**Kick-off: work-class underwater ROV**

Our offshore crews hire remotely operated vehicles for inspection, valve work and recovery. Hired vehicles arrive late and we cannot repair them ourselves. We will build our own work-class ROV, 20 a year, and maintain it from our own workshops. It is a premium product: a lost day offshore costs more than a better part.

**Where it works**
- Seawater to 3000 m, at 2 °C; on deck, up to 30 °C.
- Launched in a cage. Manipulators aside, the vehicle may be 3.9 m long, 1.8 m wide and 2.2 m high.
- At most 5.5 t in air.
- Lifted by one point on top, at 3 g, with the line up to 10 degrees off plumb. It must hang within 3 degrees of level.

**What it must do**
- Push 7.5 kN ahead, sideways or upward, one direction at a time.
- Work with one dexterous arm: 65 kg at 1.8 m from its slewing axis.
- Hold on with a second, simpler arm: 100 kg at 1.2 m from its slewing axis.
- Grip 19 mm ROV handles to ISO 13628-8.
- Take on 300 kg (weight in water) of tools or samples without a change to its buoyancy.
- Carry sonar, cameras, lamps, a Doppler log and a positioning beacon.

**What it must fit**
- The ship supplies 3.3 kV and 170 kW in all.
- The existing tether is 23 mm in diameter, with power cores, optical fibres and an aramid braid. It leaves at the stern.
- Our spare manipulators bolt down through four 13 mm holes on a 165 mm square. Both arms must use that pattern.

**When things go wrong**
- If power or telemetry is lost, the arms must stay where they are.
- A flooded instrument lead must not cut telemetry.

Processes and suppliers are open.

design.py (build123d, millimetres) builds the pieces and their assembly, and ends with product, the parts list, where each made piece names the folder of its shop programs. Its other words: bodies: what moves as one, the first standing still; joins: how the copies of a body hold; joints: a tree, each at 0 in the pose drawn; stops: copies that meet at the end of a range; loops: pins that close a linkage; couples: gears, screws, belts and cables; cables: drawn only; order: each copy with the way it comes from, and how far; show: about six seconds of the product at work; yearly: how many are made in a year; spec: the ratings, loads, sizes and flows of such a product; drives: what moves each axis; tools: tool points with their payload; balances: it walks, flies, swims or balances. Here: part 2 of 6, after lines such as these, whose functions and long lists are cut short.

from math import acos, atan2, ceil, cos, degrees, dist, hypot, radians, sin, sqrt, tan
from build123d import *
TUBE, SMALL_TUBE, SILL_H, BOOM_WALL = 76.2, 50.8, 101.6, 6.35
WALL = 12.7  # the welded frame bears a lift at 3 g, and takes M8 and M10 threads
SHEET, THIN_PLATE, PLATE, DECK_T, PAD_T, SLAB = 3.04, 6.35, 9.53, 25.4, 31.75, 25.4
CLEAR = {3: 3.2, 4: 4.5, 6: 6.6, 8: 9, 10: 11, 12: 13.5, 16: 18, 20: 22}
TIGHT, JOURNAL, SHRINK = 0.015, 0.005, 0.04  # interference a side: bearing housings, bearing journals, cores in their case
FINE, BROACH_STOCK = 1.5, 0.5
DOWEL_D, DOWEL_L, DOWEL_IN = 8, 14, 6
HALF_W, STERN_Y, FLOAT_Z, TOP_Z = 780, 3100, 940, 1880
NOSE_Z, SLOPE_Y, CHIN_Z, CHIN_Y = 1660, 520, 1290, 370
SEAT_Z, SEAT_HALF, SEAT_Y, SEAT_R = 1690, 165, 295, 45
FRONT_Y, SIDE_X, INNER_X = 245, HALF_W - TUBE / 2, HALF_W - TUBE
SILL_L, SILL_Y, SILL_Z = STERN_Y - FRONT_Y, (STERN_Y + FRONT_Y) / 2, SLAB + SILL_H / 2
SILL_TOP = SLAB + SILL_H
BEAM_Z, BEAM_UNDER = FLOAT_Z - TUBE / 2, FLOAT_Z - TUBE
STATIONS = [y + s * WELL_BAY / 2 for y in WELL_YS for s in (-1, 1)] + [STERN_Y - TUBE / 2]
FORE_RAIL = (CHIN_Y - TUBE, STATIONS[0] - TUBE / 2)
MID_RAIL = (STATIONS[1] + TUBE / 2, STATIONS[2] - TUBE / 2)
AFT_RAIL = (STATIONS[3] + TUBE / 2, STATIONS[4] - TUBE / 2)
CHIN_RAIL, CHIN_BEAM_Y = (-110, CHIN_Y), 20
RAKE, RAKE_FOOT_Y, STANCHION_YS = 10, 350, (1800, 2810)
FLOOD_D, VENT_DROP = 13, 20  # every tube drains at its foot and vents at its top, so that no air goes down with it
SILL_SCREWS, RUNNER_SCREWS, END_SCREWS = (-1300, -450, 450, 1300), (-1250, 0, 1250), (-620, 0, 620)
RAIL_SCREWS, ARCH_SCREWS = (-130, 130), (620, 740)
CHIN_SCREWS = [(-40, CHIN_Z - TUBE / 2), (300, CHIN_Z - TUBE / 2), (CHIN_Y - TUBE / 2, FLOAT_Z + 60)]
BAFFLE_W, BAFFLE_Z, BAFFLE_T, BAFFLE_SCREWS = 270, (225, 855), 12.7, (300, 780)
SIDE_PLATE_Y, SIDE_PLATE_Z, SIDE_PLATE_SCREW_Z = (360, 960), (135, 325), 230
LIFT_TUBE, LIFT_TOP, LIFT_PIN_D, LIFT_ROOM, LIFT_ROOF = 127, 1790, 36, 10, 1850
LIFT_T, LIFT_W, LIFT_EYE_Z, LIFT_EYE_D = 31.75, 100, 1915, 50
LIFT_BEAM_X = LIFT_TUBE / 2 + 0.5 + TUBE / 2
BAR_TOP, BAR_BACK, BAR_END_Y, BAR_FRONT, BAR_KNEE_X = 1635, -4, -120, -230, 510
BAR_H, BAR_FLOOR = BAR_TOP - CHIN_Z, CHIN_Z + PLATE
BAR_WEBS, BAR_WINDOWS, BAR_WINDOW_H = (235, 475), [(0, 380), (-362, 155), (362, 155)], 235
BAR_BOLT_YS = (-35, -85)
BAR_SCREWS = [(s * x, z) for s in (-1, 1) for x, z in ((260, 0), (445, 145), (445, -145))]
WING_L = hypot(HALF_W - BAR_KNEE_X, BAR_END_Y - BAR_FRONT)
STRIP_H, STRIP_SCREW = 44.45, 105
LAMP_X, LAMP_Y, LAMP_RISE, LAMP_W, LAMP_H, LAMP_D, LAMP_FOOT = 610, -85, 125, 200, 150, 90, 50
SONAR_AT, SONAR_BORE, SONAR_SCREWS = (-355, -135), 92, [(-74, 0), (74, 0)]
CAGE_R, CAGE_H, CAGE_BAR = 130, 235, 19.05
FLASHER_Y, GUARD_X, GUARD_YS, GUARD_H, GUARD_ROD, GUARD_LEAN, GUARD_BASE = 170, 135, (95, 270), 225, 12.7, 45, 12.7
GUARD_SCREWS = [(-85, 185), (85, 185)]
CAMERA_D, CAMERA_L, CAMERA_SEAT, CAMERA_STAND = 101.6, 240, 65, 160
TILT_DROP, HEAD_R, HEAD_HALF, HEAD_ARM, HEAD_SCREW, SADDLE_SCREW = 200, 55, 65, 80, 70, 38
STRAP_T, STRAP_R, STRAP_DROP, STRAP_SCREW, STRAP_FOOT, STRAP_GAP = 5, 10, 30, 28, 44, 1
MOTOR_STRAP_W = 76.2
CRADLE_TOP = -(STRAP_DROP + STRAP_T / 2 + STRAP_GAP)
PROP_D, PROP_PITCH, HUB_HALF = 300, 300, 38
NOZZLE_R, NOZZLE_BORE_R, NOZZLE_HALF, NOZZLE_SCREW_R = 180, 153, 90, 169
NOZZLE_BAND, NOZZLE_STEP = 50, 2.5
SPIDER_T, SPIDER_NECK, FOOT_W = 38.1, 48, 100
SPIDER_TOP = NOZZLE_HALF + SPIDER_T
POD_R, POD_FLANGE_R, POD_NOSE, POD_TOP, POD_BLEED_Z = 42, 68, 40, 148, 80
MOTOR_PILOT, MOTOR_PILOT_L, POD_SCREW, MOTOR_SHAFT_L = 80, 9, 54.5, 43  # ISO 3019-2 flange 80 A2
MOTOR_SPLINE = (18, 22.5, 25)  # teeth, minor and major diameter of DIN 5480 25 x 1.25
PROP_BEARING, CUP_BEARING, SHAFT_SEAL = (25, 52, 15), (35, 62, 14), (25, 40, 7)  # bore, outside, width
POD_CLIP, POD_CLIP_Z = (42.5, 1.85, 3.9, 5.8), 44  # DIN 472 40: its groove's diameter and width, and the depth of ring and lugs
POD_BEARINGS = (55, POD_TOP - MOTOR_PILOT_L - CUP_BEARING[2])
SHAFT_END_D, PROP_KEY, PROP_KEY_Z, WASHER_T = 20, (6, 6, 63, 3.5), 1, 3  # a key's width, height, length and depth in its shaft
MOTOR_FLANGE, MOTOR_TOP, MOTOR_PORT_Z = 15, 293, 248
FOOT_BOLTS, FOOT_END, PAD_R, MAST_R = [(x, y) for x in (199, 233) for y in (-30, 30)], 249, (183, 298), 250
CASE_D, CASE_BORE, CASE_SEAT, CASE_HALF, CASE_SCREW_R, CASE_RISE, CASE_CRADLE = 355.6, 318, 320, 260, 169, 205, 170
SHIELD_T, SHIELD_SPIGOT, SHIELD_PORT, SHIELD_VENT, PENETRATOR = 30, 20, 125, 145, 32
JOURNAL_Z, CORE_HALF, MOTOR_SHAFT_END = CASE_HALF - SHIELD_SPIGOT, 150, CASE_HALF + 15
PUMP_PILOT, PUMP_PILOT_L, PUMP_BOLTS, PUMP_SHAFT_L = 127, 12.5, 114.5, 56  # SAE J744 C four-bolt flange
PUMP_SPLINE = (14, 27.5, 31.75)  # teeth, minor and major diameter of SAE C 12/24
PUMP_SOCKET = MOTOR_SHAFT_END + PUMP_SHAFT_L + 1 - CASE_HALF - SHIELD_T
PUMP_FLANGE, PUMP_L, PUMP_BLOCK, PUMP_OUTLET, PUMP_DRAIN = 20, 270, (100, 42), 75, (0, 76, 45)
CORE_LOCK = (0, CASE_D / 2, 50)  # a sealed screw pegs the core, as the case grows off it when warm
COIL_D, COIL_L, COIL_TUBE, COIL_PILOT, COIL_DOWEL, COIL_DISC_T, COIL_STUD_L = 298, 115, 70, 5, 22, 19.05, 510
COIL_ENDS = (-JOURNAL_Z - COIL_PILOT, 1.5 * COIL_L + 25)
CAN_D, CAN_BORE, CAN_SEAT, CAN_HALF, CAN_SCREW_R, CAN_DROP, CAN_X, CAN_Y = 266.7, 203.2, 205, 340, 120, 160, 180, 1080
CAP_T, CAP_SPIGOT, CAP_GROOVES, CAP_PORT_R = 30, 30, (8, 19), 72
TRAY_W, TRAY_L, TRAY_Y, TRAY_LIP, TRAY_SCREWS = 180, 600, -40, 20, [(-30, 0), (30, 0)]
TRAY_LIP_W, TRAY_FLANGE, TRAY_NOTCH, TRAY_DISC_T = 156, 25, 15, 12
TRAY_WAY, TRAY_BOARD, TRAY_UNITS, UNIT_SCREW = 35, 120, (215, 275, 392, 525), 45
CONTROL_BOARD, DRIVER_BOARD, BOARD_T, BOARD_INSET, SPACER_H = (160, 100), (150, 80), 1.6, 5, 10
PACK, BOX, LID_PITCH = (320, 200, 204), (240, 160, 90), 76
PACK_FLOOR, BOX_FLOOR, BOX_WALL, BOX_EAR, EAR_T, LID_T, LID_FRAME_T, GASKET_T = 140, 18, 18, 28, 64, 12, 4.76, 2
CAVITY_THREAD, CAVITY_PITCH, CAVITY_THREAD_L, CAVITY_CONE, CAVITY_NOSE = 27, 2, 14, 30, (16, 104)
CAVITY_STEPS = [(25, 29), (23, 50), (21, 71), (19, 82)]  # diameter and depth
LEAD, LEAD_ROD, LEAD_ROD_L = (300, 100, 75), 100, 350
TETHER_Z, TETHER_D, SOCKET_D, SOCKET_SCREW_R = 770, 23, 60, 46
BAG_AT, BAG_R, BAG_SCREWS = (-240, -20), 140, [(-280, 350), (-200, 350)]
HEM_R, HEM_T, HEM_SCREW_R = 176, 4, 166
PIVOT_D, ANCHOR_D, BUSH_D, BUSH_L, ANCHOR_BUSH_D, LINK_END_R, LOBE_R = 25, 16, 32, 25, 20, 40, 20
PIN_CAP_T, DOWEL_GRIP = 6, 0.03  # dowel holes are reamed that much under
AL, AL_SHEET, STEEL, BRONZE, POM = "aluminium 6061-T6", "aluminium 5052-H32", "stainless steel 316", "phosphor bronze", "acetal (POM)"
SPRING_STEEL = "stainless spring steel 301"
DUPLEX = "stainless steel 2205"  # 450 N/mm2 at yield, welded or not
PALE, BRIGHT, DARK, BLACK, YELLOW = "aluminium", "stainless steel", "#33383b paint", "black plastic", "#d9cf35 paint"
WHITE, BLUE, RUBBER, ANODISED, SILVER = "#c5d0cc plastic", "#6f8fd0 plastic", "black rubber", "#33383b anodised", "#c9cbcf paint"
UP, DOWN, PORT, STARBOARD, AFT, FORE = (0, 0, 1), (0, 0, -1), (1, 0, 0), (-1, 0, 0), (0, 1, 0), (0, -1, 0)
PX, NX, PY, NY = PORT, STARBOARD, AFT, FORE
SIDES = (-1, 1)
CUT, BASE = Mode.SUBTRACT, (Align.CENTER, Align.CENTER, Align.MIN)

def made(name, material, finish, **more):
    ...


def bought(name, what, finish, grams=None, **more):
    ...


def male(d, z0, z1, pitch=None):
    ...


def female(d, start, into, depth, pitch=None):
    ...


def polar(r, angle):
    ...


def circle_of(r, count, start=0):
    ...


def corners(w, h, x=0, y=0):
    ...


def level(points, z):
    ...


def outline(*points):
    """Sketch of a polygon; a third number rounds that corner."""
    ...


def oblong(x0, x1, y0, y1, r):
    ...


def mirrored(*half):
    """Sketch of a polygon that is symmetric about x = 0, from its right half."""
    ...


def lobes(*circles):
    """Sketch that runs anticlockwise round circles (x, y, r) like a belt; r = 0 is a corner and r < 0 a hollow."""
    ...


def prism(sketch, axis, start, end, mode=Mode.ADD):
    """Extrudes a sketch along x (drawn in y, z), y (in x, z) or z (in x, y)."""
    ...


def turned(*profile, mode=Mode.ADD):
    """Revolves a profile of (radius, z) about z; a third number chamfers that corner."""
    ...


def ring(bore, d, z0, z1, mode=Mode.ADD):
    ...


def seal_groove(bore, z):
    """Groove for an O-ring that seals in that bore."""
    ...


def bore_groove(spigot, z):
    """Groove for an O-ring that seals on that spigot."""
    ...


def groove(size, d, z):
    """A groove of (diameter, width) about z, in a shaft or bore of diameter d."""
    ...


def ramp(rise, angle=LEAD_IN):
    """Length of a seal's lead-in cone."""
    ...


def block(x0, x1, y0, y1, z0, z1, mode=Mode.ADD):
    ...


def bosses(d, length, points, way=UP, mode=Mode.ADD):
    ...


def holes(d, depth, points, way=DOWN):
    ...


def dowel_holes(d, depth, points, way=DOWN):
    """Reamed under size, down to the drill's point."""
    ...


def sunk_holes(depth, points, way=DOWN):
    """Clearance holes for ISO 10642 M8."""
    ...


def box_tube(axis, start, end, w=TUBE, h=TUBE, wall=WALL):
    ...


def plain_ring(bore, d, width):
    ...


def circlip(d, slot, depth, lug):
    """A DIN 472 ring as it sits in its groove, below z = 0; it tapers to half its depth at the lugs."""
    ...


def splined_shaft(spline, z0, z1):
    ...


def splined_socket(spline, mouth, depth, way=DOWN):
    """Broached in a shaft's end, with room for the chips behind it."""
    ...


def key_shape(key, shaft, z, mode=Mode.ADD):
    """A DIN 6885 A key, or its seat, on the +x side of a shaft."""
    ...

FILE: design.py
@made("Lift bar", DUPLEX, BRIGHT)
def make_lift_bar():
    """3 g on a line 10 degrees off plumb, toward a corner of the box, gives 225 MPa at the upper pin: too much for annealed 316."""
    half = LIFT_TUBE / 2
    with BuildPart() as part:
        box_tube("z", SLAB, LIFT_TOP, LIFT_TUBE, LIFT_TUBE)
        holes(LIFT_PIN_D, LIFT_TUBE, [(half, 0, z) for z in (SILL_Z, BEAM_Z)], NX)
        holes(FLOOD_D, WALL, [(0, half, LIFT_TOP - VENT_DROP)], NY)
    return part.part


@made("Lift bar cap", DUPLEX, BRIGHT)
def make_lift_bar_cap():
    with BuildPart() as part:
        Box(LIFT_TUBE, LIFT_TUBE, SLAB, align=BASE)
    return part.part


@made("Lift eye", DUPLEX, BRIGHT)
def make_lift_eye():
    """Stands on the cap from wall to wall of the bar."""
    with BuildPart() as part:
        prism(lobes(*[(s * (LIFT_TUBE - WALL) / 2, LIFT_TOP + SLAB, 0) for s in SIDES], (0, LIFT_EYE_Z, LIFT_W / 2)), "x", -LIFT_T / 2, LIFT_T / 2)
        holes(LIFT_EYE_D, LIFT_T, [(LIFT_T / 2, 0, LIFT_EYE_Z)], NX)
    return part.part


def headed_pin(d, grip, play=0.05):
    """The head bears at z = 0. A cap is screwed to the far end, so that the fork is not drawn in."""
    r = (d - play) / 2
    with BuildPart() as part:
        turned((0, -grip), (r, -grip, 0.8), (r, 0), (0.75 * d, 0), (0.75 * d, 7, 1), (0, 7))
        holes(8, 20, [(0, 0, -grip)], UP)
        for s in SIDES:  # spanner flats
            block(s * 0.6 * d, s * d, -d, d, 2, 7, CUT)
    return part.part


def pin_cap(d):
    with BuildPart() as part:
        turned((0, 0), (0.75 * d, 0), (0.75 * d, PIN_CAP_T, 1), (0, PIN_CAP_T))
        sunk_holes(PIN_CAP_T, [(0, 0, PIN_CAP_T)])
    return part.part


@made("Large pin cap", STEEL, BRIGHT)
def make_large_pin_cap():
    return pin_cap(PIVOT_D)


@made("Small pin cap", STEEL, BRIGHT)
def make_small_pin_cap():
    return pin_cap(ANCHOR_D)


LIFT_GRIP = 2 * LIFT_BEAM_X + TUBE


@made("Lift pin", STEEL, BRIGHT)
def make_lift_pin():
    return headed_pin(LIFT_PIN_D, LIFT_GRIP, play=0.4)


@made("Lift pin cap", STEEL, BRIGHT)
def make_lift_pin_cap():
    return pin_cap(LIFT_PIN_D)


@made("Tether plate", AL, SILVER)
def make_tether_plate():
    with BuildPart() as part:
        prism(lobes((0, 0, 75), (110, BEAM_UNDER - TETHER_Z, 0), (-110, BEAM_UNDER - TETHER_Z, 0)), "z", 0, SLAB)
        holes(SOCKET_D + 0.5, SLAB, [(0, 0, SLAB)])
        holes(8, SLAB, level(circle_of(SOCKET_SCREW_R, 4, 45), SLAB))
    return part.part


@made("Tether socket", STEEL, BRIGHT)
def make_tether_socket():
    """The tether's aramid braid is potted in the cone."""
    with BuildPart() as part:
        turned((21, -12), (57, -12, 1), (57, 0, 0.5), (SOCKET_D / 2, 0), (SOCKET_D / 2, 65, 1.5), (12.5, 65, 1), (12.5, 45))
        holes(CLEAR[8], 12, level(circle_of(SOCKET_SCREW_R, 4, 45), 0))
    return part.part


@bought("Bend limiter", "polyurethane bend limiter for 23 mm tether", BLACK, 700, material="TPU")
def make_bend_limiter():
    with BuildPart() as part:
        turned((SOCKET_D / 2 - 0.4, 0), (42, 0), (42, 45), (18, 170), (12.5, 170), (12.5, 40), (SOCKET_D / 2 - 0.4, 40))
    return part.part


# ---------------------------------------------------------------- Fenders and panels


def fender(x0, x1, width, screws, thick=SLAB):
    """A strip along x that lies on z = 0."""
    with BuildPart() as part:
        block(x0, x1, -width / 2, width / 2, 0, thick)
        sunk_holes(thick, [(x, 0, thick) for x in screws])
    return part.part


@made("Runner", "HDPE", BLACK)
def make_runner():
    return fender(-SILL_L / 2, SILL_L / 2, TUBE, RUNNER_SCREWS)


@made("Sill fender", "HDPE", BLACK)
def make_sill_fender():
    return fender(-SILL_L / 2 - SLAB, SILL_L / 2 + SLAB, SILL_H, SILL_SCREWS)


@made("End fender", "HDPE", BLACK)
def make_end_fender():
    return fender(-HALF_W, HALF_W, SILL_H, END_SCREWS)


@made("Stern fender", "HDPE", BLACK)
def make_stern_fender():
    return fender(-HALF_W, HALF_W, TUBE, END_SCREWS)


@made("Fore fender", "HDPE", BLACK)
def make_fore_fender():
    half = (FORE_RAIL[1] - FORE_RAIL[0]) / 2
    return fender(TUBE + 1 - half, half + TUBE, TUBE, RAIL_SCREWS)


@made("Mid fender", "HDPE", BLACK)
def make_mid_fender():
    half = (MID_RAIL[1] - MID_RAIL[0]) / 2 + TUBE
    return fender(-half, half, TUBE, RAIL_SCREWS)


@made("Aft fender", "HDPE", BLACK)
def make_aft_fender():
    half = (AFT_RAIL[1] - AFT_RAIL[0]) / 2 + TUBE
    return fender(-half, half, TUBE, RAIL_SCREWS)


ARCH_FENDER_X, ARCH_FENDER_SCREW = sum(ARCH_SCREWS) / 2, (ARCH_SCREWS[1] - ARCH_SCREWS[0]) / 2


@made("Arch fender", "HDPE", BLACK)
def make_arch_fender():
    return fender(ARCH_FENDER_X - HALF_W, HALF_W - ARCH_FENDER_X, TUBE, (-ARCH_FENDER_SCREW, ARCH_FENDER_SCREW), BAFFLE_T)


@made("Chin fender", "HDPE", BLACK)
def make_chin_fender():
    """Countersunk on both faces, so that it suits either side."""
    front, low, knee = CHIN_RAIL[0] - 10, CHIN_Z - 100, CHIN_Y - 100
    with BuildPart() as part:
        prism(outline((front, CHIN_Z), (front, low + 45), (front + 60, low), (knee, low, 20), (knee, BEAM_UNDER - 40), (CHIN_Y, BEAM_UNDER - 40), (CHIN_Y, CHIN_Z, 40)), "x", -SLAB / 2, SLAB / 2)
        for s in SIDES:
            sunk_holes(SLAB, [(s * SLAB / 2, y, z) for y, z in CHIN_SCREWS], (-s, 0, 0))
    return part.part


@made("Wash baffle", "HDPE", "#b4c8bc plastic")
def make_wash_baffle():
    half, screw = (BAFFLE_Z[1] - BAFFLE_Z[0]) / 2, (BAFFLE_SCREWS[1] - BAFFLE_SCREWS[0]) / 2
    with BuildPart() as part:
        prism(oblong(-half, half, 8 - TUBE / 2, BAFFLE_W - TUBE / 2, 15), "z", 0, BAFFLE_T)
        sunk_holes(BAFFLE_T, [(s * screw, 0, BAFFLE_T) for s in SIDES])
    return part.part


SIDE_PLATE_SCREW_YS = (RAKE_FOOT_Y + (SIDE_PLATE_SCREW_Z - SILL_TOP) * tan(radians(RAKE)), STATIONS[0])


@made("Perforated side plate", AL, "#59625f anodised")
def make_perforated_side_plate():
    (y0, y1), (z0, z1) = SIDE_PLATE_Y, SIDE_PLATE_Z
    with BuildPart() as part:
        prism(outline((y0 - 30, z0, 10), (y1, z0, 10), (y1, z1, 40), (y0, z1, 10)), "x", -THIN_PLATE / 2, THIN_PLATE / 2)
        with BuildSketch(Plane.YZ):
            with Locations([(STATIONS[0] + k * 62, SIDE_PLATE_SCREW_Z + s * 44) for k in range(-5, 3) if k for s in SIDES]):
                SlotOverall(68, 38, rotation=90)
        extrude(amount=THIN_PLATE, both=True, mode=CUT)
        holes(CLEAR[8], THIN_PLATE, [(THIN_PLATE / 2, y, SIDE_PLATE_SCREW_Z) for y in SIDE_PLATE_SCREW_YS], NX)
    return part.part


@bought("Anode", "zinc disc anode 70 x 25 with M10 stud", "zinc", 650, material="zinc", threads=[male(10, 0, -12)])
def make_anode():
    with BuildPart() as part:
        turned((0, -12), (5, -12), (5, 0), (35, 0), (35, 25, 8), (0, 25))
    return part.part


@bought("Trim weight", "lead trim ingot 25 kg", "#4d5256 paint", 25000)
def make_trim_weight():
    with BuildPart() as part:
        prism(oblong(-LEAD[0] / 2, LEAD[0] / 2, -LEAD[1] / 2, LEAD[1] / 2, 12), "z", 0, LEAD[2])
        holes(CLEAR[16], LEAD[2], [(s * LEAD_ROD, 0, LEAD[2]) for s in SIDES])
    return part.part


# ---------------------------------------------------------------- Bow bar, lamps, cameras and guards


def bar_plan():
    return mirrored((BAR_KNEE_X, BAR_FRONT), (HALF_W, BAR_END_Y), (HALF_W, BAR_BACK))


@made("Bow bar floor", AL, SILVER)
def make_bow_bar_floor():
    with BuildPart() as part:
        prism(bar_plan(), "z", 0, PLATE)
        holes(CLEAR[10], PLATE, [(s * SIDE_X, y, PLATE) for s in SIDES for y in BAR_BOLT_YS])
        holes(8, PLATE, [(s * LAMP_X + t * LAMP_FOOT, LAMP_Y, PLATE) for s in SIDES for t in SIDES])
        for s in SIDES:  # cable ways
            prism(oblong(s * 355 - 80, s * 355 + 80, -190, -40, 30), "z", 0, PLATE, CUT)
    return part.part


@made("Bow bar roof", AL, SILVER)
def make_bow_bar_roof():
    back, front = BAR_BACK - 35, BAR_FRONT + 25
    with BuildPart() as part:
        prism(bar_plan(), "z", 0, PLATE)
        prism(mirrored((215, front, 12), (130, back, 20)), "z", 0, PLATE, CUT)
        prism(outline((265, front, 12), (450, front, 12), (450, back, 12), (330, back, 12)), "z", 0, PLATE, CUT)
        for s in SIDES:
            prism(outline((s * 495, front, 10), (s * 750, BAR_END_Y + 15, 10), (s * 750, back, 10), (s * 540, back, 10)), "z", 0, PLATE, CUT)
        holes(SONAR_BORE, PLATE, [(*SONAR_AT, PLATE)])
        holes(8, PLATE, [(SONAR_AT[0] + x, SONAR_AT[1] + y, PLATE) for x, y in SONAR_SCREWS])
    return part.part


@made("Bow bar web", AL, SILVER)
def make_bow_bar_web():
    with BuildPart() as part:
        block(-PLATE / 2, PLATE / 2, BAR_FRONT, BAR_BACK, 0, BAR_H - 2 * PLATE)
        prism(oblong(-110, -30, 40, BAR_H - 60, 20), "x", -PLATE / 2, PLATE / 2, CUT)
    return part.part


@made("Bow bar end", AL, SILVER)
def make_bow_bar_end():
    with BuildPart() as part:
        block(-PLATE / 2, PLATE / 2, BAR_END_Y, BAR_BACK, 0, BAR_H - 2 * PLATE)
    return part.part


def three_bays(thick, lip):
    block(-BAR_KNEE_X, BAR_KNEE_X, -BAR_H / 2, BAR_H / 2, 0, thick)
    for x, w in BAR_WINDOWS:
        prism(oblong(x - w / 2 + lip, x + w / 2 - lip, lip - BAR_WINDOW_H / 2, BAR_WINDOW_H / 2 - lip, 12), "z", 0, thick, CUT)


@made("Bow bar face", AL, SILVER)
def make_bow_bar_face():
    with BuildPart() as part:
        three_bays(PLATE, 8)
        holes(8, PLATE, level(BAR_SCREWS, PLATE))
    return part.part


@made("Bow bar fender", "HDPE", BLACK)
def make_bow_bar_fender():
    with BuildPart() as part:
        three_bays(BAFFLE_T, 0)
        sunk_holes(BAFFLE_T, level(BAR_SCREWS, BAFFLE_T))
    return part.part


@made("Lamp bay frame", AL, SILVER)
def make_lamp_bay_frame():
    with BuildPart() as part:
        block(-WING_L / 2, WING_L / 2, -BAR_H / 2, BAR_H / 2, 0, PLATE)
        prism(oblong(12 - WING_L / 2, WING_L / 2 - 12, STRIP_H - BAR_H / 2, BAR_H / 2 - STRIP_H, 10), "z", 0, PLATE, CUT)
        holes(8, PLATE, level(corners(2 * STRIP_SCREW, BAR_H - STRIP_H), PLATE))
    return part.part


@made("Lamp bay fender", "HDPE", BLACK)
def make_lamp_bay_fender():
    return fender(-WING_L / 2, WING_L / 2, STRIP_H, (-STRIP_SCREW, STRIP_SCREW), BAFFLE_T)


BRACKET_W, BRACKET_H = 50, LAMP_RISE + 20


@made("Lamp bracket", STEEL, BRIGHT)
def make_lamp_bracket():
    inner, outer = LAMP_W / 2, LAMP_W / 2 + SHEET
    with BuildPart() as part:
        prism(mirrored((outer, 0, 2 * SHEET + 1), (outer, BRACKET_H), (inner, BRACKET_H), (inner, SHEET, SHEET + 1)), "y", -BRACKET_W / 2, BRACKET_W / 2)
        holes(CLEAR[8], 2 * outer, [(outer, 0, LAMP_RISE)], NX)
        holes(CLEAR[8], SHEET, [(s * LAMP_FOOT, 0, SHEET) for s in SIDES])
    return part.part


FLOOD = "subsea LED flood lamp 120 V 250 W, 3000 m"


@bought("Flood lamp", FLOOD, "white paint", 3600, threads=[female(8, (s * LAMP_W / 2, 0, 0), (-s, 0, 0), 22) for s in SIDES])
def make_flood_lamp():
    with BuildPart() as part:
        prism(oblong(-LAMP_W / 2, LAMP_W / 2, -LAMP_H / 2, LAMP_H / 2, 20), "y", -LAMP_D / 2, LAMP_D / 2)
        prism(oblong(8 - LAMP_W / 2, LAMP_W / 2 - 8, 8 - LAMP_H / 2, LAMP_H / 2 - 8, 14), "y", -LAMP_D / 2, 10 - LAMP_D / 2, CUT)
        for k in range(-3, 4):  # cooling fins
            block(k * 22 - 6, k * 22 + 6, LAMP_D / 2 - 18, LAMP_D / 2, -LAMP_H, LAMP_H, CUT)
        for s in SIDES:
            holes(8, 22, [(s * LAMP_W / 2, 0, 0)], (-s, 0, 0))
    return part.part


@bought("Flood lamp glass", FLOOD, "#ffffff plastic", 500)
def make_flood_lamp_glass():
    with BuildPart() as part:
        prism(oblong(8 - LAMP_W / 2, LAMP_W / 2 - 8, 8 - LAMP_H / 2, LAMP_H / 2 - 8, 14), "y", 2 - LAMP_D / 2, 10 - LAMP_D / 2)
    return part.part


def instrument_barrel():
    """A round subsea housing that looks along +z, with a bezel in front and a connector behind."""
    r, half = CAMERA_D / 2, CAMERA_L / 2
    with BuildPart() as part:
        turned((0, -half - 15), (12, -half - 15), (12, -half), (r, -half, 8), (r, half - 35), (r + 7, half - 35, 2), (r + 7, half, 3), (r - 6, half), (r - 6, half - 10), (0, half - 10))
    return part.part


def front_glass():
    with BuildPart() as part:
        bosses(CAMERA_D - 12, 8, [(0, 0, CAMERA_L / 2 - 10)])
    return part.part


CAMERA, SPOT = "subsea colour zoom camera 24 V 8 W, 3000 m", "subsea LED spot lamp 24 V 60 W, 3000 m"


@bought("Camera", CAMERA, "#3d4c68 paint", 3400)
def make_camera():
    return instrument_barrel()


@bought("Camera window", CAMERA, "clear", 120)
def make_camera_window():
    return front_glass()


@bought("Spot lamp", SPOT, "white paint", 2600)
def make_spot_lamp():
    return instrument_barrel()


@bought("Spot lamp glass", SPOT, "clear", 120)
def make_spot_lamp_glass():
    return front_glass()


PAN_TILT = "oil-filled pan and tilt actuator 24 V 40 W, 30 N m, worm geared, with its own motor drivers and potentiometers on RS-485"


@bought("Pan base", PAN_TILT, DARK, 3500)
def make_pan_base():
    with BuildPart() as part:
        prism(lobes((-HEAD_SCREW, 0, 14), (0, -10, 35), (HEAD_SCREW, 0, 14), (0, 10, 35)), "z", -10, 0)
        turned((0, 0), (HEAD_R, 0), (HEAD_R, -120, 5), (0, -120))
        turned((0, -40), (30.05, -40), (30.05, -70.1), (20.05, -70.1), (20.05, -120), (0, -120), mode=CUT)
        holes(CLEAR[8], 10, [(s * HEAD_SCREW, 0, 0) for s in SIDES])
    return part.part


@bought("Pan head", PAN_TILT, DARK, 4500)
def make_pan_head():
    with BuildPart() as part:
        turned((0, -40.1), (30, -40.1), (30, -70), (20, -70), (20, -120.1), (42, -120.1), (42, 20 - TILT_DROP), (0, 20 - TILT_DROP))
        bosses(2 * HEAD_R, 2 * HEAD_HALF, [(-HEAD_HALF, 0, -TILT_DROP)], PX)
        holes(30.1, 2 * HEAD_HALF, [(-HEAD_HALF, 0, -TILT_DROP)], PX)
    return part.part


TILT_TAPS = [(s, t * SADDLE_SCREW) for s in SIDES for t in SIDES]


@bought("Tilt shaft", PAN_TILT, BRIGHT, 1500, threads=[female(8, (s * HEAD_ARM, 0, z), (-s, 0, 0), 14.9) for s, z in TILT_TAPS])
def make_tilt_shaft():
    with BuildPart() as part:
        bosses(30, 2 * HEAD_ARM, [(-HEAD_ARM, 0, 0)], PX)
        for s in SIDES:
            prism(lobes((0, -SADDLE_SCREW, 16), (6, 0, 28), (0, SADDLE_SCREW, 16), (-6, 0, 28)), "x", s * (HEAD_HALF + 0.1), s * HEAD_ARM)
        for s, z in TILT_TAPS:
            holes(8, 15, [(s * HEAD_ARM, 0, z)], (-s, 0, 0))
    return part.part


@bought("Sonar", "scanning sonar head 675 kHz 24 V 15 W, 3000 m", "#2a3032 plastic", 6500)
def make_sonar():
    with BuildPart() as part:
        turned((0, -230), (44, -230, 6), (44, 0), (86, 0), (86, 10), (52, 10), (52, 25), (60, 25), (60, 150), (64, 150), (64, 200, 18), (0, 200))
        holes(CLEAR[8], 10, level(SONAR_SCREWS, 10))
    return part.part


@made("Sonar cage base", STEEL, "black paint")
def make_sonar_cage_base():
    with BuildPart() as part:
        ring(SONAR_BORE, 2 * CAGE_R, 0, THIN_PLATE)
        holes(CLEAR[8], THIN_PLATE, level(SONAR_SCREWS, THIN_PLATE))
    return part.part


CAGE_BARS = circle_of(CAGE_R - 16, 4, 60)


@made("Sonar cage ring", STEEL, "black paint")
def make_sonar_cage_ring():
    with BuildPart() as part:
        ring(180, 2 * CAGE_R, 0, PLATE)
        holes(CLEAR[8], PLATE, level(CAGE_BARS, PLATE))
    return part.part


def round_bar(d, length):
    with BuildPart() as part:
        Cylinder(d / 2, length, align=BASE)
    return part.part


@made("Sonar cage bar", STEEL, "black paint")
def make_sonar_cage_bar():
    with BuildPart() as part:
        Cylinder(CAGE_BAR / 2, CAGE_H, align=BASE)
        holes(8, 20, [(0, 0, CAGE_H)])
    return part.part


@made("Flasher plate", STEEL, "#8f8a2c paint")
def make_flasher_plate():
    with BuildPart() as part:
        prism(oblong(8 - SEAT_HALF, SEAT_HALF - 8, GUARD_YS[0] - 18, SEAT_Y - 6, 28), "z", 0, GUARD_BASE)
        holes(CLEAR[8], GUARD_BASE, level(GUARD_SCREWS, GUARD_BASE))
        holes(12, GUARD_BASE, [(0, FLASHER_Y, GUARD_BASE)])
    return part.part


GUARD_BEND = 26
GUARD_PATH = [(0, GUARD_YS[0], 0), (0, GUARD_YS[0], 45), (0, GUARD_YS[0] + GUARD_LEAN, GUARD_H), (0, GUARD_YS[1], GUARD_H), (0, GUARD_YS[1], 0)]


@made("Flasher guard hoop", STEEL, "black paint")
def make_flasher_guard_hoop():
    with BuildPart() as part:
        with BuildLine():
            FilletPolyline(*GUARD_PATH, radius=GUARD_BEND)
        with BuildSketch(Plane(origin=GUARD_PATH[0])):
            Circle(GUARD_ROD / 2)
        sweep()
    return part.part


@made("Flasher guard bar", STEEL, "black paint")
def make_flasher_guard_bar():
    return round_bar(GUARD_ROD, 2 * GUARD_X + 20)


@bought("Flasher", "self-contained xenon recovery flasher, 3000 m", "#40557f plastic", 1500, threads=[male(12, 0, -12)])
def make_flasher():
    with BuildPart() as part:
        turned((0, -12), (6, -12), (6, 0), (34, 0), (34, 60), (50, 60, 4), (50, 165, 14), (0, 165))
    return part.part


@bought("Potted insert", "stainless potting insert M8, 20 x 40", BRIGHT, 80, threads=[female(8, (0, 0, 0), DOWN, 25)])
def make_potted_insert():
    with BuildPart() as part:
        turned((0, -40), (9.9, -40), (9.9, 0), (4, 0), (4, -25), (0, -25))
    return part.part


HEM_SCREWS = circle_of(HEM_SCREW_R, 6)


@made("Bag ring", AL, ANODISED)
def make_bag_ring():
    reach = BAG_SCREWS[0][1] - BAG_AT[1] + 25
    with BuildPart() as part:
        prism(lobes((0, 0, HEM_R), (55, reach - 10, 10), (-55, reach - 10, 10)), "z", 0, PLATE)
        holes(2 * BAG_R, PLATE, [(0, 0, PLATE)])
        holes(CLEAR[8], PLATE, [(x - BAG_AT[0], y - BAG_AT[1], PLATE) for x, y in BAG_SCREWS])
        holes(6, PLATE, level(HEM_SCREWS, PLATE))
    return part.part


@made("Bag keeper", STEEL, "black paint")
def make_bag_keeper():
    """Clamps the bag's hem to its ring"""
    with BuildPart() as part:
        ring(2 * (BAG_R + 16), 2 * HEM_R, 0, SHEET)
        holes(CLEAR[6], SHEET, level(HEM_SCREWS, SHEET))
    return part.part


@bought("Sample bag", "stiff mesh sample bag 18 litres with an eyeleted hem", "#2c3533 plastic", 900, prop=True)
def make_sample_bag():
    wall = [(0, -140), (BAG_R - 25, -140, 60), (BAG_R - 1, -PLATE), (BAG_R - 1, 0), (BAG_R + 12, 0), (BAG_R + 16, 55, 90), (BAG_R - 25, 115)]
    lining = [(BAG_R - 29, 113), (BAG_R + 12, 55, 86), (BAG_R + 8, 4), (BAG_R - 5, 4), (BAG_R - 5, -PLATE), (BAG_R - 28, -136, 56), (0, -136)]
    with BuildPart() as part:
        revolve(Plane.XZ * outline(*wall, *lining), Axis.Z)
        ring(2 * BAG_R, 2 * HEM_R, 0, HEM_T)
        holes(CLEAR[6], HEM_T, level(HEM_SCREWS, HEM_T))
    return part.part


# ---------------------------------------------------------------- Cradles and straps: z along the housing, y toward the strap


def cradle(d, rise, width=SLAB, bolted=False):
    half = d / 2 + STRAP_FOOT
    spots = [(s * (d / 2 + STRAP_SCREW), CRADLE_TOP, 0) for s in SIDES]
    with BuildPart() as part:
        block(-half, half, -rise, CRADLE_TOP, -width / 2, width / 2)
        holes(d, width, [(0, 0, width / 2)])
        holes(8, 24, spots, NY)
        if bolted:
            holes(CLEAR[8], rise, [(s * SADDLE_SCREW, 0, 0) for s in SIDES], NY)
            holes(14, rise - 13, [(s * SADDLE_SCREW, 0, 0) for s in SIDES], NY)
    return part.part


def strap(d, width=SLAB):
    r, half = d / 2 + STRAP_T / 2, d / 2 + STRAP_FOOT
    with BuildPart() as part:
        with BuildLine():
            FilletPolyline((half, -STRAP_DROP), (r, -STRAP_DROP), (r, 0), radius=STRAP_R)
            ThreePointArc((r, 0), (0, r), (-r, 0))
            FilletPolyline((-r, 0), (-r, -STRAP_DROP), (-half, -STRAP_DROP), radius=STRAP_R)
        with BuildSketch(Plane(origin=(half, -STRAP_DROP, 0), x_dir=PY, z_dir=PX)):
            Rectangle(STRAP_T, width)
        sweep()
        holes(CLEAR[8], STRAP_T, [(s * (d / 2 + STRAP_SCREW), STRAP_T / 2 - STRAP_DROP, 0) for s in SIDES], NY)
    return part.part


@made("Motor cradle", AL, DARK)
def make_motor_cradle():
    return cradle(CASE_D, CASE_RISE, MOTOR_STRAP_W)


@made("Housing cradle", AL, DARK)
def make_housing_cradle():
    return cradle(CAN_D, CAN_DROP)


@made("Camera stand", AL, DARK)
def make_camera_stand():
    return cradle(CAMERA_D, CAMERA_STAND)


@made("Camera saddle", AL, ANODISED)
def make_camera_saddle():
    return cradle(CAMERA_D, CAMERA_SEAT, bolted=True)


@made("Motor strap", STEEL, BRIGHT)
def make_motor_strap():
    return strap(CASE_D, MOTOR_STRAP_W)


@made("Housing strap", STEEL, BRIGHT)
def make_housing_strap():
    return strap(CAN_D)


@made("Camera strap", STEEL, BRIGHT)
def make_camera_strap():
    return strap(CAMERA_D)


# ---------------------------------------------------------------- Thrusters

NOZZLE_SCREWS, POD_SCREWS = circle_of(NOZZLE_SCREW_R, 3), [(0, -POD_SCREW), (0, POD_SCREW)]


@made("Thruster nozzle", POM, BLUE)
def make_thruster_nozzle():
    """An accelerating duct: bell mouth with a raised band round it, parallel throat and a tapered tail."""
    r, bore, half = NOZZLE_R, NOZZLE_BORE_R, NOZZLE_HALF
    with BuildPart() as part:
        revolve(Plane.XZ * outline((bore + 4, -half), (bore + 14, -half), (r - NOZZLE_STEP, 10, 300), (r - NOZZLE_STEP, half - NOZZLE_BAND), (r, half - NOZZLE_BAND), (r, half, 4), (bore + 9, half), (bore, half - 35, 90), (bore, 45 - half)), Axis.Z)
        holes(8, 26, level(NOZZLE_SCREWS, half))
    return part.part


@made("Thruster spider", AL, ANODISED)
def make_thruster_spider():
    arm = [(POD_R, SPIDER_NECK / 2), (NOZZLE_SCREW_R, FOOT_W / 2, 100), (FOOT_END, FOOT_W / 2, 14)]
    with BuildPart() as part:
        with BuildSketch() as plan:
            Circle(POD_FLANGE_R)
            add(outline(*[(x, -y, *r) for x, y, *r in arm], *arm[::-1]))
            with PolarLocations(NOZZLE_SCREW_R / 2, 2, 120, 240):
                SlotCenterToCenter(NOZZLE_SCREW_R, 20)
            fillet([v for v in plan.vertices() if abs(hypot(v.X, v.Y) - POD_FLANGE_R) < 0.01], 25)
        extrude(amount=SPIDER_T)
        holes(2 * POD_R + 0.1, SPIDER_T, [(0, 0, SPIDER_T)])
        holes(CLEAR[8], SPIDER_T, level(NOZZLE_SCREWS, SPIDER_T))
        holes(CLEAR[12], SPIDER_T, level(FOOT_BOLTS, SPIDER_T))
        holes(10, SPIDER_T, level(POD_SCREWS, SPIDER_T))
    return part.part


POD_SEAL_Z = POD_TOP - MOTOR_PILOT_L / 2

@made("Thruster pod", AL, ANODISED)
def make_thruster_pod():
    """Open to its motor's case, whose drain fills it from the reservoir at 0.5 bar over the sea; a circlip holds the seal in against that. Both outer rings slide in."""
    lip, low, high, pilot = SHAFT_SEAL[1] / 2, PROP_BEARING[1] / 2 + 0.01, CUP_BEARING[1] / 2 + 0.01, MOTOR_PILOT / 2
    web, step, floor = POD_CLIP_Z + SHAFT_SEAL[2], POD_BEARINGS[1] - 0.3, POD_TOP - MOTOR_PILOT_L
    outside = [(lip, POD_NOSE, 0.6), (POD_R, POD_NOSE, 2), (POD_R, SPIDER_TOP), (POD_FLANGE_R, SPIDER_TOP, 0.5), (POD_FLANGE_R, POD_TOP, 2)]
    bore = [(pilot, POD_TOP, 0.8), (pilot, floor), (high, floor, 0.5), (high, step), (low, step, 1), (low, POD_BEARINGS[0]), (18, POD_BEARINGS[0]), (18, web), (lip, web)]
    with BuildPart() as part:
        turned(*outside, *bore)
        bore_groove(MOTOR_PILOT, POD_SEAL_Z)
        groove(POD_CLIP, SHAFT_SEAL[1], POD_CLIP_Z - POD_CLIP[1] / 2)
        holes(CLEAR[10], POD_TOP - SPIDER_TOP, level(POD_SCREWS, POD_TOP))
        holes(8, POD_R - low + 1, [(-POD_R, 0, POD_BLEED_Z)], PX)
    return part.part


@made("Propeller shaft", STEEL, BRIGHT, threads=[male(16, -36, -64)])
def make_propeller_shaft():
    """110 N m press 30 MPa on the spline's flanks, and 77 on the key in the hub."""
    r, seat, cup = SHAFT_END_D / 2 - 0.02, PROP_BEARING[0] / 2 + JOURNAL, CUP_BEARING[0] / 2 + JOURNAL
    low, high, top = POD_BEARINGS[0] + PROP_BEARING[2], POD_BEARINGS[1], POD_TOP - MOTOR_PILOT_L
    with BuildPart() as part:
        turned((0, -64), (8, -64, 1.5), (8, -33), (r, -33, 0.5), (r, HUB_HALF), (seat, HUB_HALF, 0.5), (seat, low), (15.5, low), (15.5, low + 3), (20, low + 8), (20, high), (cup, high), (cup, top, 0.5), (0, top))
        key_shape(PROP_KEY, SHAFT_END_D, PROP_KEY_Z, CUT)
        splined_socket(MOTOR_SPLINE, top, MOTOR_SHAFT_L - MOTOR_PILOT_L + 1)
    return part.part


@bought("Propeller key", "stainless parallel key DIN 6885 A 6 x 6 x 63", BRIGHT, 18, material=STEEL)
def make_propeller_key():
    with BuildPart() as part:
        key_shape(PROP_KEY, SHAFT_END_D, PROP_KEY_Z)
    return part.part


@bought("Propeller washer", "ISO7089 M16", BRIGHT, material=STEEL)
def make_propeller_washer():
    return plain_ring(17, 30, WASHER_T)


def propeller(hand):
    """Four wide-tipped blades of constant pitch."""
    with BuildPart() as blade:
        for r, chord, thick in ((25, 66, 14), (70, 92, 10), (110, 118, 7), (152, 140, 5)):
            across, up = polar(1, degrees(atan2(PROP_PITCH, radians(360) * r)))
            with BuildSketch(Plane(origin=(r, 0, 0), x_dir=(0, across, hand * up), z_dir=PX)):
                with BuildLine():
                    for s in SIDES:
                        ThreePointArc((-s * chord / 2, 0), (0, s * thick / 2), (s * chord / 2, 0))
                make_face()
        loft()
        Cylinder(PROP_D / 2, PROP_D, rotation=(0, 0, 180), mode=Mode.INTERSECT)
    with BuildPart() as part:
        turned((0, -HUB_HALF), (POD_R - 1, -HUB_HALF, 5), (POD_R - 1, HUB_HALF), (0, HUB_HALF))
        with PolarLocations(0, 4, 45):
            add(blade.part)
        holes(SHAFT_END_D, 2 * HUB_HALF, [(0, 0, HUB_HALF)])
        block(0, SHAFT_END_D / 2 + 2.8, -PROP_KEY[0] / 2, PROP_KEY[0] / 2, -HUB_HALF, HUB_HALF, CUT)
    return part.part


@bought("Right propeller", "ducted propeller 300 x 300, four blades, right hand", PALE, 1700)
def make_right_propeller():
    return propeller(1)


@bought("Left propeller", "ducted propeller 300 x 300, four blades, left hand", PALE, 1700)
def make_left_propeller():
    return propeller(-1)


THRUSTER_MOTOR = "hydraulic axial piston motor 35 cc, 207 bar, 110 N m, 20 kW, ISO 80 A2 flange, W25 spline, without shaft seal"


@bought("Thruster motor", THRUSTER_MOTOR, DARK, 7000)
def make_thruster_motor():
    spigot, r = POD_TOP - MOTOR_PILOT_L + 0.2, MOTOR_PILOT / 2 - 0.02
    with BuildPart() as part:
        turned((0, spigot), (r, spigot, 1), (r, POD_TOP), (POD_R, POD_TOP), (POD_R, MOTOR_TOP, 16), (0, MOTOR_TOP))
        prism(lobes((0, -POD_SCREW, 13), (4, 0, POD_R + 2), (0, POD_SCREW, 13), (-4, 0, POD_R + 2)), "z", POD_TOP, POD_TOP + MOTOR_FLANGE)
        block(0, POD_R + 8, -30, 30, MOTOR_PORT_Z - 20, MOTOR_PORT_Z + 20)
        turned((0, spigot), (26, spigot), (26, POD_TOP + 4.9), (30.05, POD_TOP + 4.9), (30.05, POD_TOP + 85.1), (0, POD_TOP + 85.1), mode=CUT)
        holes(CLEAR[10], MOTOR_FLANGE, level(POD_SCREWS, POD_TOP), UP)
    return part.part


@bought("Thruster motor rotor", THRUSTER_MOTOR, "steel", 1600)
def make_thruster_motor_rotor():
    with BuildPart() as part:
        bosses(60, 80, [(0, 0, POD_TOP + 5)])
        splined_shaft(MOTOR_SPLINE, POD_TOP - MOTOR_SHAFT_L, POD_TOP + 5)
    return part.part


@bought("Thruster bearing inner", "BEARING 6205", "steel")
def make_thruster_bearing_inner():
    return plain_ring(25, 33.6, 15)


@bought("Thruster bearing outer", "BEARING 6205", "steel")
def make_thruster_bearing_outer():
    return plain_ring(34.1, 52, 15)


@bought("Coupling bearing inner", "deep groove ball bearing 6007, 35 x 62 x 14", "steel", 60)
def make_coupling_bearing_inner():
    return plain_ring(CUP_BEARING[0], 48.4, CUP_BEARING[2])


@bought("Coupling bearing outer", "deep groove ball bearing 6007, 35 x 62 x 14", "steel", 95)
def make_coupling_bearing_outer():
    return plain_ring(48.5, *CUP_BEARING[1:])


@bought("Shaft seal", "rotary shaft lip seal 25 x 40 x 7 for 5 bar", RUBBER, 10, material="rubber NBR")
def make_shaft_seal():
    return plain_ring(24.2, 40.3, 7)


@bought("Pod circlip", "stainless internal circlip DIN 472 40 x 1.75", BRIGHT, 5, material=SPRING_STEEL, flexible=True)
def make_pod_circlip():
    return circlip(*POD_CLIP)


# ---------------------------------------------------------------- Power units and transformer

CASE_SCREWS, CAN_SCREWS = circle_of(CASE_SCREW_R, 6), circle_of(CAN_SCREW_R, 4, 45)
PUMP_SEAL_Z, SHIELD_VENTS = SHIELD_T - 6, [(0, s * SHIELD_VENT) for s in SIDES]  # to drain below and to bleed above
CAP_PORTS = [polar(CAP_PORT_R, a) for a in (26, 58, 122, 154, 250, 290, 90)]
LOW_PORTS = [x for x, y in CAP_PORTS if y < 0]


def pressure_tube(d, bore, seat, half, depth, screws):
    with BuildPart() as part:
        turned((bore / 2, depth - half), (seat / 2, depth - half), (seat / 2, -half, 1), (d / 2, -half), (d / 2, half), (seat / 2, half, 1), (seat / 2, half - depth), (bore / 2, half - depth))
        for s in SIDES:
            holes(8, 22, level(screws, s * half), (0, 0, -s))
    return part.part


@made("Transformer case", AL, ANODISED)
def make_transformer_case():
    return pressure_tube(CASE_D, CASE_BORE, CASE_SEAT, CASE_HALF, SHIELD_SPIGOT + 4, CASE_SCREWS)


@made("Oil-filled case", AL, ANODISED)
def make_oil_filled_case():
    tube = make_transformer_case()
    with BuildPart() as part:
        add(tube)
        holes(12, 25, [CORE_LOCK], NY)
    return part.part


def shield_blank(seat=55 - TIGHT, floor=7.3):
    """The flange lies on z = 0; the spigot, with the seat for a bearing or the transformer, is below it."""
    r = CASE_SEAT / 2 - 0.05
    turned((0, floor), (seat, floor), (seat, -SHIELD_SPIGOT, 1), (r, -SHIELD_SPIGOT, 1), (r, 0), (CASE_D / 2, 0), (CASE_D / 2, SHIELD_T, 2), (0, SHIELD_T))
    seal_groove(CASE_SEAT, -SHIELD_SPIGOT / 2)
    holes(CLEAR[8], SHIELD_T, level(CASE_SCREWS, SHIELD_T))


@made("Pump end shield", AL, ANODISED)
def make_pump_end_shield():
    """An O-ring on the pump's pilot and the pump's own shaft seal close the motor, whose oil wets the spline."""
    r, floor = PUMP_PILOT / 2, SHIELD_T - PUMP_PILOT_L - 0.5
    with BuildPart() as part:
        shield_blank()
        holes(96, SHIELD_T, [(0, 0, SHIELD_T)])
        turned((0, floor), (r, floor), (r, SHIELD_T - 1), (r + 1, SHIELD_T), (0, SHIELD_T), mode=CUT)
        bore_groove(PUMP_PILOT, PUMP_SEAL_Z)
        holes(12, 32, level(corners(PUMP_BOLTS, PUMP_BOLTS), SHIELD_T))
    return part.part


def shield_ports():
    holes(PENETRATOR, SHIELD_T + SHIELD_SPIGOT, [(-SHIELD_PORT, 0, SHIELD_T)])
    holes(16, SHIELD_T + SHIELD_SPIGOT, level(SHIELD_VENTS, SHIELD_T))
    holes(12, SHIELD_T + SHIELD_SPIGOT, [(SHIELD_PORT, 0, SHIELD_T)])


@made("Blind end shield", AL, ANODISED)
def make_blind_end_shield():
    with BuildPart() as part:
        shield_blank()
        holes(96, 10, [(0, 0, 0)], UP)
        shield_ports()
    return part.part


COIL_SEAT = COIL_PILOT - SHIELD_SPIGOT


@made("Transformer shield", AL, ANODISED)
def make_transformer_shield():
    """Carries the transformer by its centre tube, on a pilot, a stud and a dowel."""
    with BuildPart() as part:
        shield_blank(COIL_TUBE / 2 + 0.05, COIL_SEAT)
        holes(16, 30, [(0, 0, COIL_SEAT)], UP)
        dowel_holes(DOWEL_D, DOWEL_IN, [(COIL_DOWEL, 0, COIL_SEAT)], UP)
        shield_ports()
    return part.part


@made("Transformer disc", "phenolic laminate", "#7a4a2a plastic")
def make_transformer_disc():
    """Slides in the case and bears the centre tube's far end. It insulates, so that stud and case make no shorted turn; oil and leads pass its holes."""
    with BuildPart() as part:
        ring(CLEAR[16], CASE_BORE - 0.6, 0, COIL_DISC_T)
        holes(COIL_TUBE + 0.1, COIL_PILOT, [(0, 0, 0)], UP)
        holes(25, COIL_DISC_T, level(circle_of(SHIELD_PORT, 8), 0), UP)
    return part.part


@made("Motor shaft", "steel C45", "steel")
def make_motor_shaft():
    """The pump's spline presses 35 MPa at 440 N m."""
    end, z, seat = MOTOR_SHAFT_END, JOURNAL_Z, 25 + JOURNAL
    with BuildPart() as part:
        turned((0, -z - 27), (seat, -z - 27, 1), (seat, -z), (29.5, -z), (29.5, -CORE_HALF - 2), (30.02, -CORE_HALF), (30.02, CORE_HALF), (33, CORE_HALF), (33, z), (seat, z), (seat, end, 1), (0, end))
        splined_socket(PUMP_SPLINE, end, PUMP_SOCKET)
    return part.part


MOTOR = "frameless four-pole induction motor 3300 V 82 kW, 440 N m, for running in oil"
PUMP = "variable axial piston pump 115 cc, 207 bar, SAE C flange and spline, with shaft seal, case drain, relief and soft-start valves"


@bought("Motor stator", MOTOR, "copper", 118000)
def make_motor_stator():
    with BuildPart() as part:
        turned((105, -CORE_HALF - 60, 12), (148, -CORE_HALF - 60, 12), (148, CORE_HALF + 60, 12), (105, CORE_HALF + 60, 12))
        ring(200, CASE_BORE + 2 * SHRINK, -CORE_HALF, CORE_HALF)
        holes(12.5, 25, [CORE_LOCK], NY)
    return part.part


@bought("Motor rotor", MOTOR, "steel", 60000)
def make_motor_rotor():
    return plain_ring(60, 198, 2 * CORE_HALF)


@bought("Motor bearing inner", "deep groove ball bearing 6310, 50 x 110 x 27", "steel", 400)
def make_motor_bearing_inner():
    return plain_ring(50, 79.9, 27)


@bought("Motor bearing outer", "deep groove ball bearing 6310, 50 x 110 x 27", "steel", 680)
def make_motor_bearing_outer():
    return plain_ring(80, 110, 27)


@bought("Pump", PUMP, "#23282b paint", 34000)
def make_pump():
    r, (wide, high) = PUMP_PILOT / 2 - 0.03, PUMP_BLOCK
    with BuildPart() as part:
        turned((0, -PUMP_PILOT_L), (r, -PUMP_PILOT_L, 1.5), (r, 0), (66, 0), (66, PUMP_L, 10), (0, PUMP_L))
        prism(oblong(-74, 74, -74, 74, 16), "z", 0, PUMP_FLANGE)
        prism(oblong(-wide, wide, -high, high, 8), "z", PUMP_L - 100, PUMP_L - 15)  # port block
        prism(oblong(-35, 35, 0, 105, 8), "z", 70, 160)  # pressure compensator
        bosses(36, 20, [PUMP_DRAIN], NY)  # case drain, on top so that the case stays full
        holes(16, 25, [PUMP_DRAIN], NY)
        turned((0, -PUMP_PILOT_L), (17.55, -PUMP_PILOT_L), (17.55, 9.9), (55.05, 9.9), (55.05, 140.1), (0, 140.1), mode=CUT)
        holes(CLEAR[12], PUMP_FLANGE, level(corners(PUMP_BOLTS, PUMP_BOLTS), PUMP_FLANGE))
    return part.part


@bought("Pump rotor", PUMP, "steel", 8000)
def make_pump_rotor():
    with BuildPart() as part:
        bosses(110, 130, [(0, 0, 10)])
        bosses(35, 10 + PUMP_PILOT_L, [(0, 0, 10)], DOWN)
        splined_shaft(PUMP_SPLINE, -PUMP_SHAFT_L, -PUMP_PILOT_L)
    return part.part


@bought("Transformer", "toroidal transformer stack 3300 V to 120 V, 10 kVA, potted on a steel centre tube, for running in oil", "copper", 120000)
def make_transformer():
    """Only the tube is held: 10 mm of oil stand between the windings and the case, and 20 or more at their ends."""
    with BuildPart() as part:
        for z in (-COIL_L, 0, COIL_L):
            turned((0, z - COIL_L / 2), (COIL_D / 2, z - COIL_L / 2, 15), (COIL_D / 2, z + COIL_L / 2, 15), (0, z + COIL_L / 2))
        bosses(COIL_TUBE, COIL_ENDS[1] - COIL_ENDS[0], [(0, 0, COIL_ENDS[0])])
        holes(CLEAR[16], COIL_STUD_L, [(0, 0, COIL_ENDS[1])])
        holes(DOWEL_D + 0.1, DOWEL_L - DOWEL_IN + 1, [(COIL_DOWEL, 0, COIL_ENDS[0])], UP)
    return part.part


# ---------------------------------------------------------------- One-atmosphere electronics housings


@made("Electronics housing", AL, ANODISED)
def make_electronics_housing():
    return pressure_tube(CAN_D, CAN_BORE, CAN_SEAT, CAN_HALF, CAP_SPIGOT + 4, CAN_SCREWS)


def cap_blank():
    r = CAN_SEAT / 2 - 0.05
    turned((0, -CAP_SPIGOT), (r, -CAP_SPIGOT, 1), (r, 0), (CAN_D / 2, 0), (CAN_D / 2, CAP_T, 2), (0, CAP_T))
    for z in CAP_GROOVES:
        seal_groove(CAN_SEAT, -z)
    holes(CLEAR[8], CAP_T, level(CAN_SCREWS, CAP_T))


@made("Blind end cap", AL, ANODISED)
def make_blind_end_cap():
    with BuildPart() as part:
        cap_blank()
    return part.part


@made("Connector end cap", AL, ANODISED)
def make_connector_end_cap():
    with BuildPart() as part:
        cap_blank()
        holes(20, CAP_T + CAP_SPIGOT, level(CAP_PORTS, CAP_T))
        holes(8, 24, level(TRAY_SCREWS, -CAP_SPIGOT), UP)
    return part.part


def board_holes(size):
    return corners(size[0] - 2 * BOARD_INSET, size[1] - 2 * BOARD_INSET)


def channel(half, floor, top):
    """Sketch of sheet that is bent up on both sides."""
    return mirrored((half, floor, 2 * SHEET + 1), (half, top), (half - SHEET, top), (half - SHEET, floor + SHEET, SHEET + 1))


@made("Electronics tray", AL_SHEET, PALE)
def make_electronics_tray():
    """Flanged along both sides. One lip lies against the end cap at z = 0, and the other carries the disc."""
    top = TRAY_Y + SHEET
    with BuildPart() as part:
        prism(Pos(0, -TRAY_L / 2) * Rot(0, 0, -90) * channel(TRAY_L / 2, TRAY_Y, TRAY_LIP), "x", -TRAY_LIP_W / 2, TRAY_LIP_W / 2)
        prism(channel(TRAY_W / 2, TRAY_Y, TRAY_Y + TRAY_FLANGE), "z", TRAY_NOTCH - TRAY_L, -TRAY_NOTCH)
        holes(CLEAR[8], SHEET, level(TRAY_SCREWS, 0))
        holes(CLEAR[6], SHEET, level(TRAY_SCREWS, -TRAY_L), UP)
        holes(3, SHEET, [(x, top, z - TRAY_BOARD) for x, z in board_holes(CONTROL_BOARD)], NY)
        holes(20, SHEET, [(x, top, -TRAY_WAY) for x in LOW_PORTS], NY)
        holes(CLEAR[4], SHEET, [(s * UNIT_SCREW, top, -z) for s in SIDES for z in TRAY_UNITS], NY)
    return part.part


@made("Tray disc", POM, "white plastic")
def make_tray_disc():
    """Slides in the housing's bore and bears the tray's far end."""
    r = CAN_BORE / 2 - 0.2
    with BuildPart() as part:
        turned((0, -TRAY_DISC_T), (r, -TRAY_DISC_T, 2), (r, 0, 2), (0, 0))
        holes(6, TRAY_DISC_T, level(TRAY_SCREWS, 0))
    return part.part


@bought("Cable grommet", "nylon snap-in grommet for a 20 mm hole", BLACK, 2)
def make_cable_grommet():
    with BuildPart() as part:
        turned((8, -SHEET - 3), (9.5, -SHEET - 3), (10.4, -SHEET - 0.3), (9.9, -SHEET - 0.3), (9.9, 0), (12, 0), (12, 1.5, 0.5), (8, 1.5, 0.5))
    return part.part


def bare_board(size):
    with BuildPart() as part:
        Box(*size, BOARD_T, align=BASE)
        holes(CLEAR[3], BOARD_T, level(board_holes(size), BOARD_T))
    return part.part


@made("Control board", "FR4", "green plastic")
def make_control_board():
    return bare_board(CONTROL_BOARD)


@made("Valve driver board", "FR4", "green plastic")
def make_valve_driver_board():
    return bare_board(DRIVER_BOARD)


UNIT_SIZES = {
    "Lamp relay": (110, 45, 35),
    "Fuse block": (110, 50, 45),
    "DC supply": (125, 155, 65),
    "Insulation monitor": (110, 100, 55),
    "Fibre multiplexer": (120, 150, 60),
    "Gyro": (115, 120, 95),
}
TRAY_LOADS = [dict(zip(("Fibre multiplexer", "Gyro"), TRAY_UNITS[1::2])), dict(zip(UNIT_SIZES, TRAY_UNITS))]  # telemetry and power
UNIT_TAPS = [female(4, (s * UNIT_SCREW, 0, 0), UP, 12) for s in SIDES]


def cased_unit(width, length, height):
    with BuildPart() as part:
        prism(oblong(-width / 2, width / 2, -length / 2, length / 2, 5), "z", 0, height)
        holes(4, 12, [(s * UNIT_SCREW, 0, 0) for s in SIDES], UP)
    return part.part


@bought("DC supply", "enclosed power supply 120 V to 24 V 600 W, two outputs fused at 12 A", PALE, 1900, threads=UNIT_TAPS)
def make_dc_supply():
    return cased_unit(*UNIT_SIZES["DC supply"])


@bought("Fuse block", "covered fuse terminal block 250 V: 16 A in, 8 A and 2 x 4 A out, with neutral and earth bars", "grey plastic", 220, threads=UNIT_TAPS)
def make_fuse_block():
    return cased_unit(*UNIT_SIZES["Fuse block"])


@bought("Lamp relay", "dual solid-state relay, 2 x 10 A at 240 V, 24 V 15 mA inputs, 4 kV isolation", BLACK, 200, threads=UNIT_TAPS)
def make_lamp_relay():
    return cased_unit(*UNIT_SIZES["Lamp relay"])


@bought("Insulation monitor", "insulation and earth fault monitor 24 V 3 W", "grey plastic", 400, threads=UNIT_TAPS)
def make_insulation_monitor():
    return cased_unit(*UNIT_SIZES["Insulation monitor"])


@bought("Fibre multiplexer", "fibre-optic video and data multiplexer 24 V 15 W, with 16 isolated RS-485 channels", PALE, 900, threads=UNIT_TAPS)
def make_fibre_multiplexer():
    return cased_unit(*UNIT_SIZES["Fibre multiplexer"])


@bought("Gyro", "heading, pitch and roll sensor (IMU) 24 V 12 W", BLACK, 2200, threads=UNIT_TAPS)
def make_gyro():
    return cased_unit(*UNIT_SIZES["Gyro"])


PLUG_H = 45


def screw_in(thread, across, d, height, bore=0):
    """A fitting with 14 mm of thread below z = 0, a hexagon and a round body."""
    with BuildPart() as part:
        with BuildSketch():
            RegularPolygon(across / 2, 6, major_radius=False)
        extrude(amount=9)
        bosses(thread, 14, [(0, 0, 0)], DOWN)
        bosses(d, height, [(0, 0, 0)])
        if bore:
            holes(bore, height + 14, [(0, 0, height)])
    return part.part


@bought("Bulkhead connector", "keyed subsea bulkhead connector M20 x 1.5 with plug", BLACK, 140, threads=[male(20, 0, -14, FINE)])
def make_bulkhead_connector():
    return screw_in(20, 27, 24, PLUG_H)


@bought("Blanking plug", "stainless blanking plug M20 x 1.5 with O-ring, 600 bar", BRIGHT, 80, threads=[male(20, 0, -14, FINE)])
def make_blanking_plug():
    return screw_in(20, 27, 20, 9)


@bought("Power penetrator", "subsea cable penetrator M32 x 1.5 for cables to 25 mm, 3.6 kV", BRIGHT, 400, threads=[male(PENETRATOR, 0, -14, FINE)])
def make_power_penetrator():
    """The cores pass through it in their own insulation, and end in the oil behind."""
    return screw_in(PENETRATOR, 41, 38, PLUG_H)


@bought("Depth gauge", "pressure sensor 400 bar 24 V, RS-485, M20 x 1.5", BRIGHT, 200, threads=[male(20, 0, -14, FINE)])
def make_depth_gauge():
    return screw_in(20, 27, 22, 30)


# ---------------------------------------------------------------- Valve packs and junction boxes, oil filled


def lid_screws(size):
    """Close enough for the acrylic to keep its gasket squeezed between them."""
    w, h = size[0] - BOX_WALL, size[1] - BOX_WALL
    xs, ys = ([span * (k / ceil(span / LID_PITCH) - 0.5) for k in range(1, ceil(span / LID_PITCH))] for span in (w, h))
    return corners(w - 4, h - 4) + [(x, s * h / 2) for x in xs for s in SIDES] + [(s * w / 2, y) for y in ys for s in SIDES]


def box_plan(size, inset=0):
    return oblong(inset - size[0] / 2, size[0] / 2 - inset, inset - size[1] / 2, size[1] / 2 - inset, 14)


def box_body(size, floor):
    """A pocketed billet."""
    prism(box_plan(size), "z", 0, size[2])
    prism(box_plan(size, BOX_WALL), "z", floor, size[2], CUT)
    holes(6, 17, level(lid_screws(size), size[2]))


PACK_PLUG_XS = (-100, 100)


def valve_cavity():
    """Below z = 0. Each seal passes the windows above it in a wider bore, and is first squeezed by the cone of its own land."""
    (nose, floor), wall = CAVITY_NOSE, []
    for (d, depth), (below, _) in zip(CAVITY_STEPS, CAVITY_STEPS[1:]):
        wall += [(d / 2, -depth), (below / 2, -depth - ramp((d - below) / 2, CAVITY_CONE))]
    mouth = [(0, 0), (CAVITY_THREAD / 2, 0), (CAVITY_THREAD / 2, -CAVITY_THREAD_L), (CAVITY_STEPS[0][0] / 2, -CAVITY_THREAD_L)]
    d, depth = CAVITY_STEPS[-1]
    with BuildPart(mode=Mode.PRIVATE) as part:
        turned(*mouth, *wall, (d / 2, -depth), (d / 2 - 0.25, -depth), (d / 2 - 0.25, -depth - 1), (nose / 2, -depth - 1), (nose / 2, -floor), (0, -floor))
    return part.part
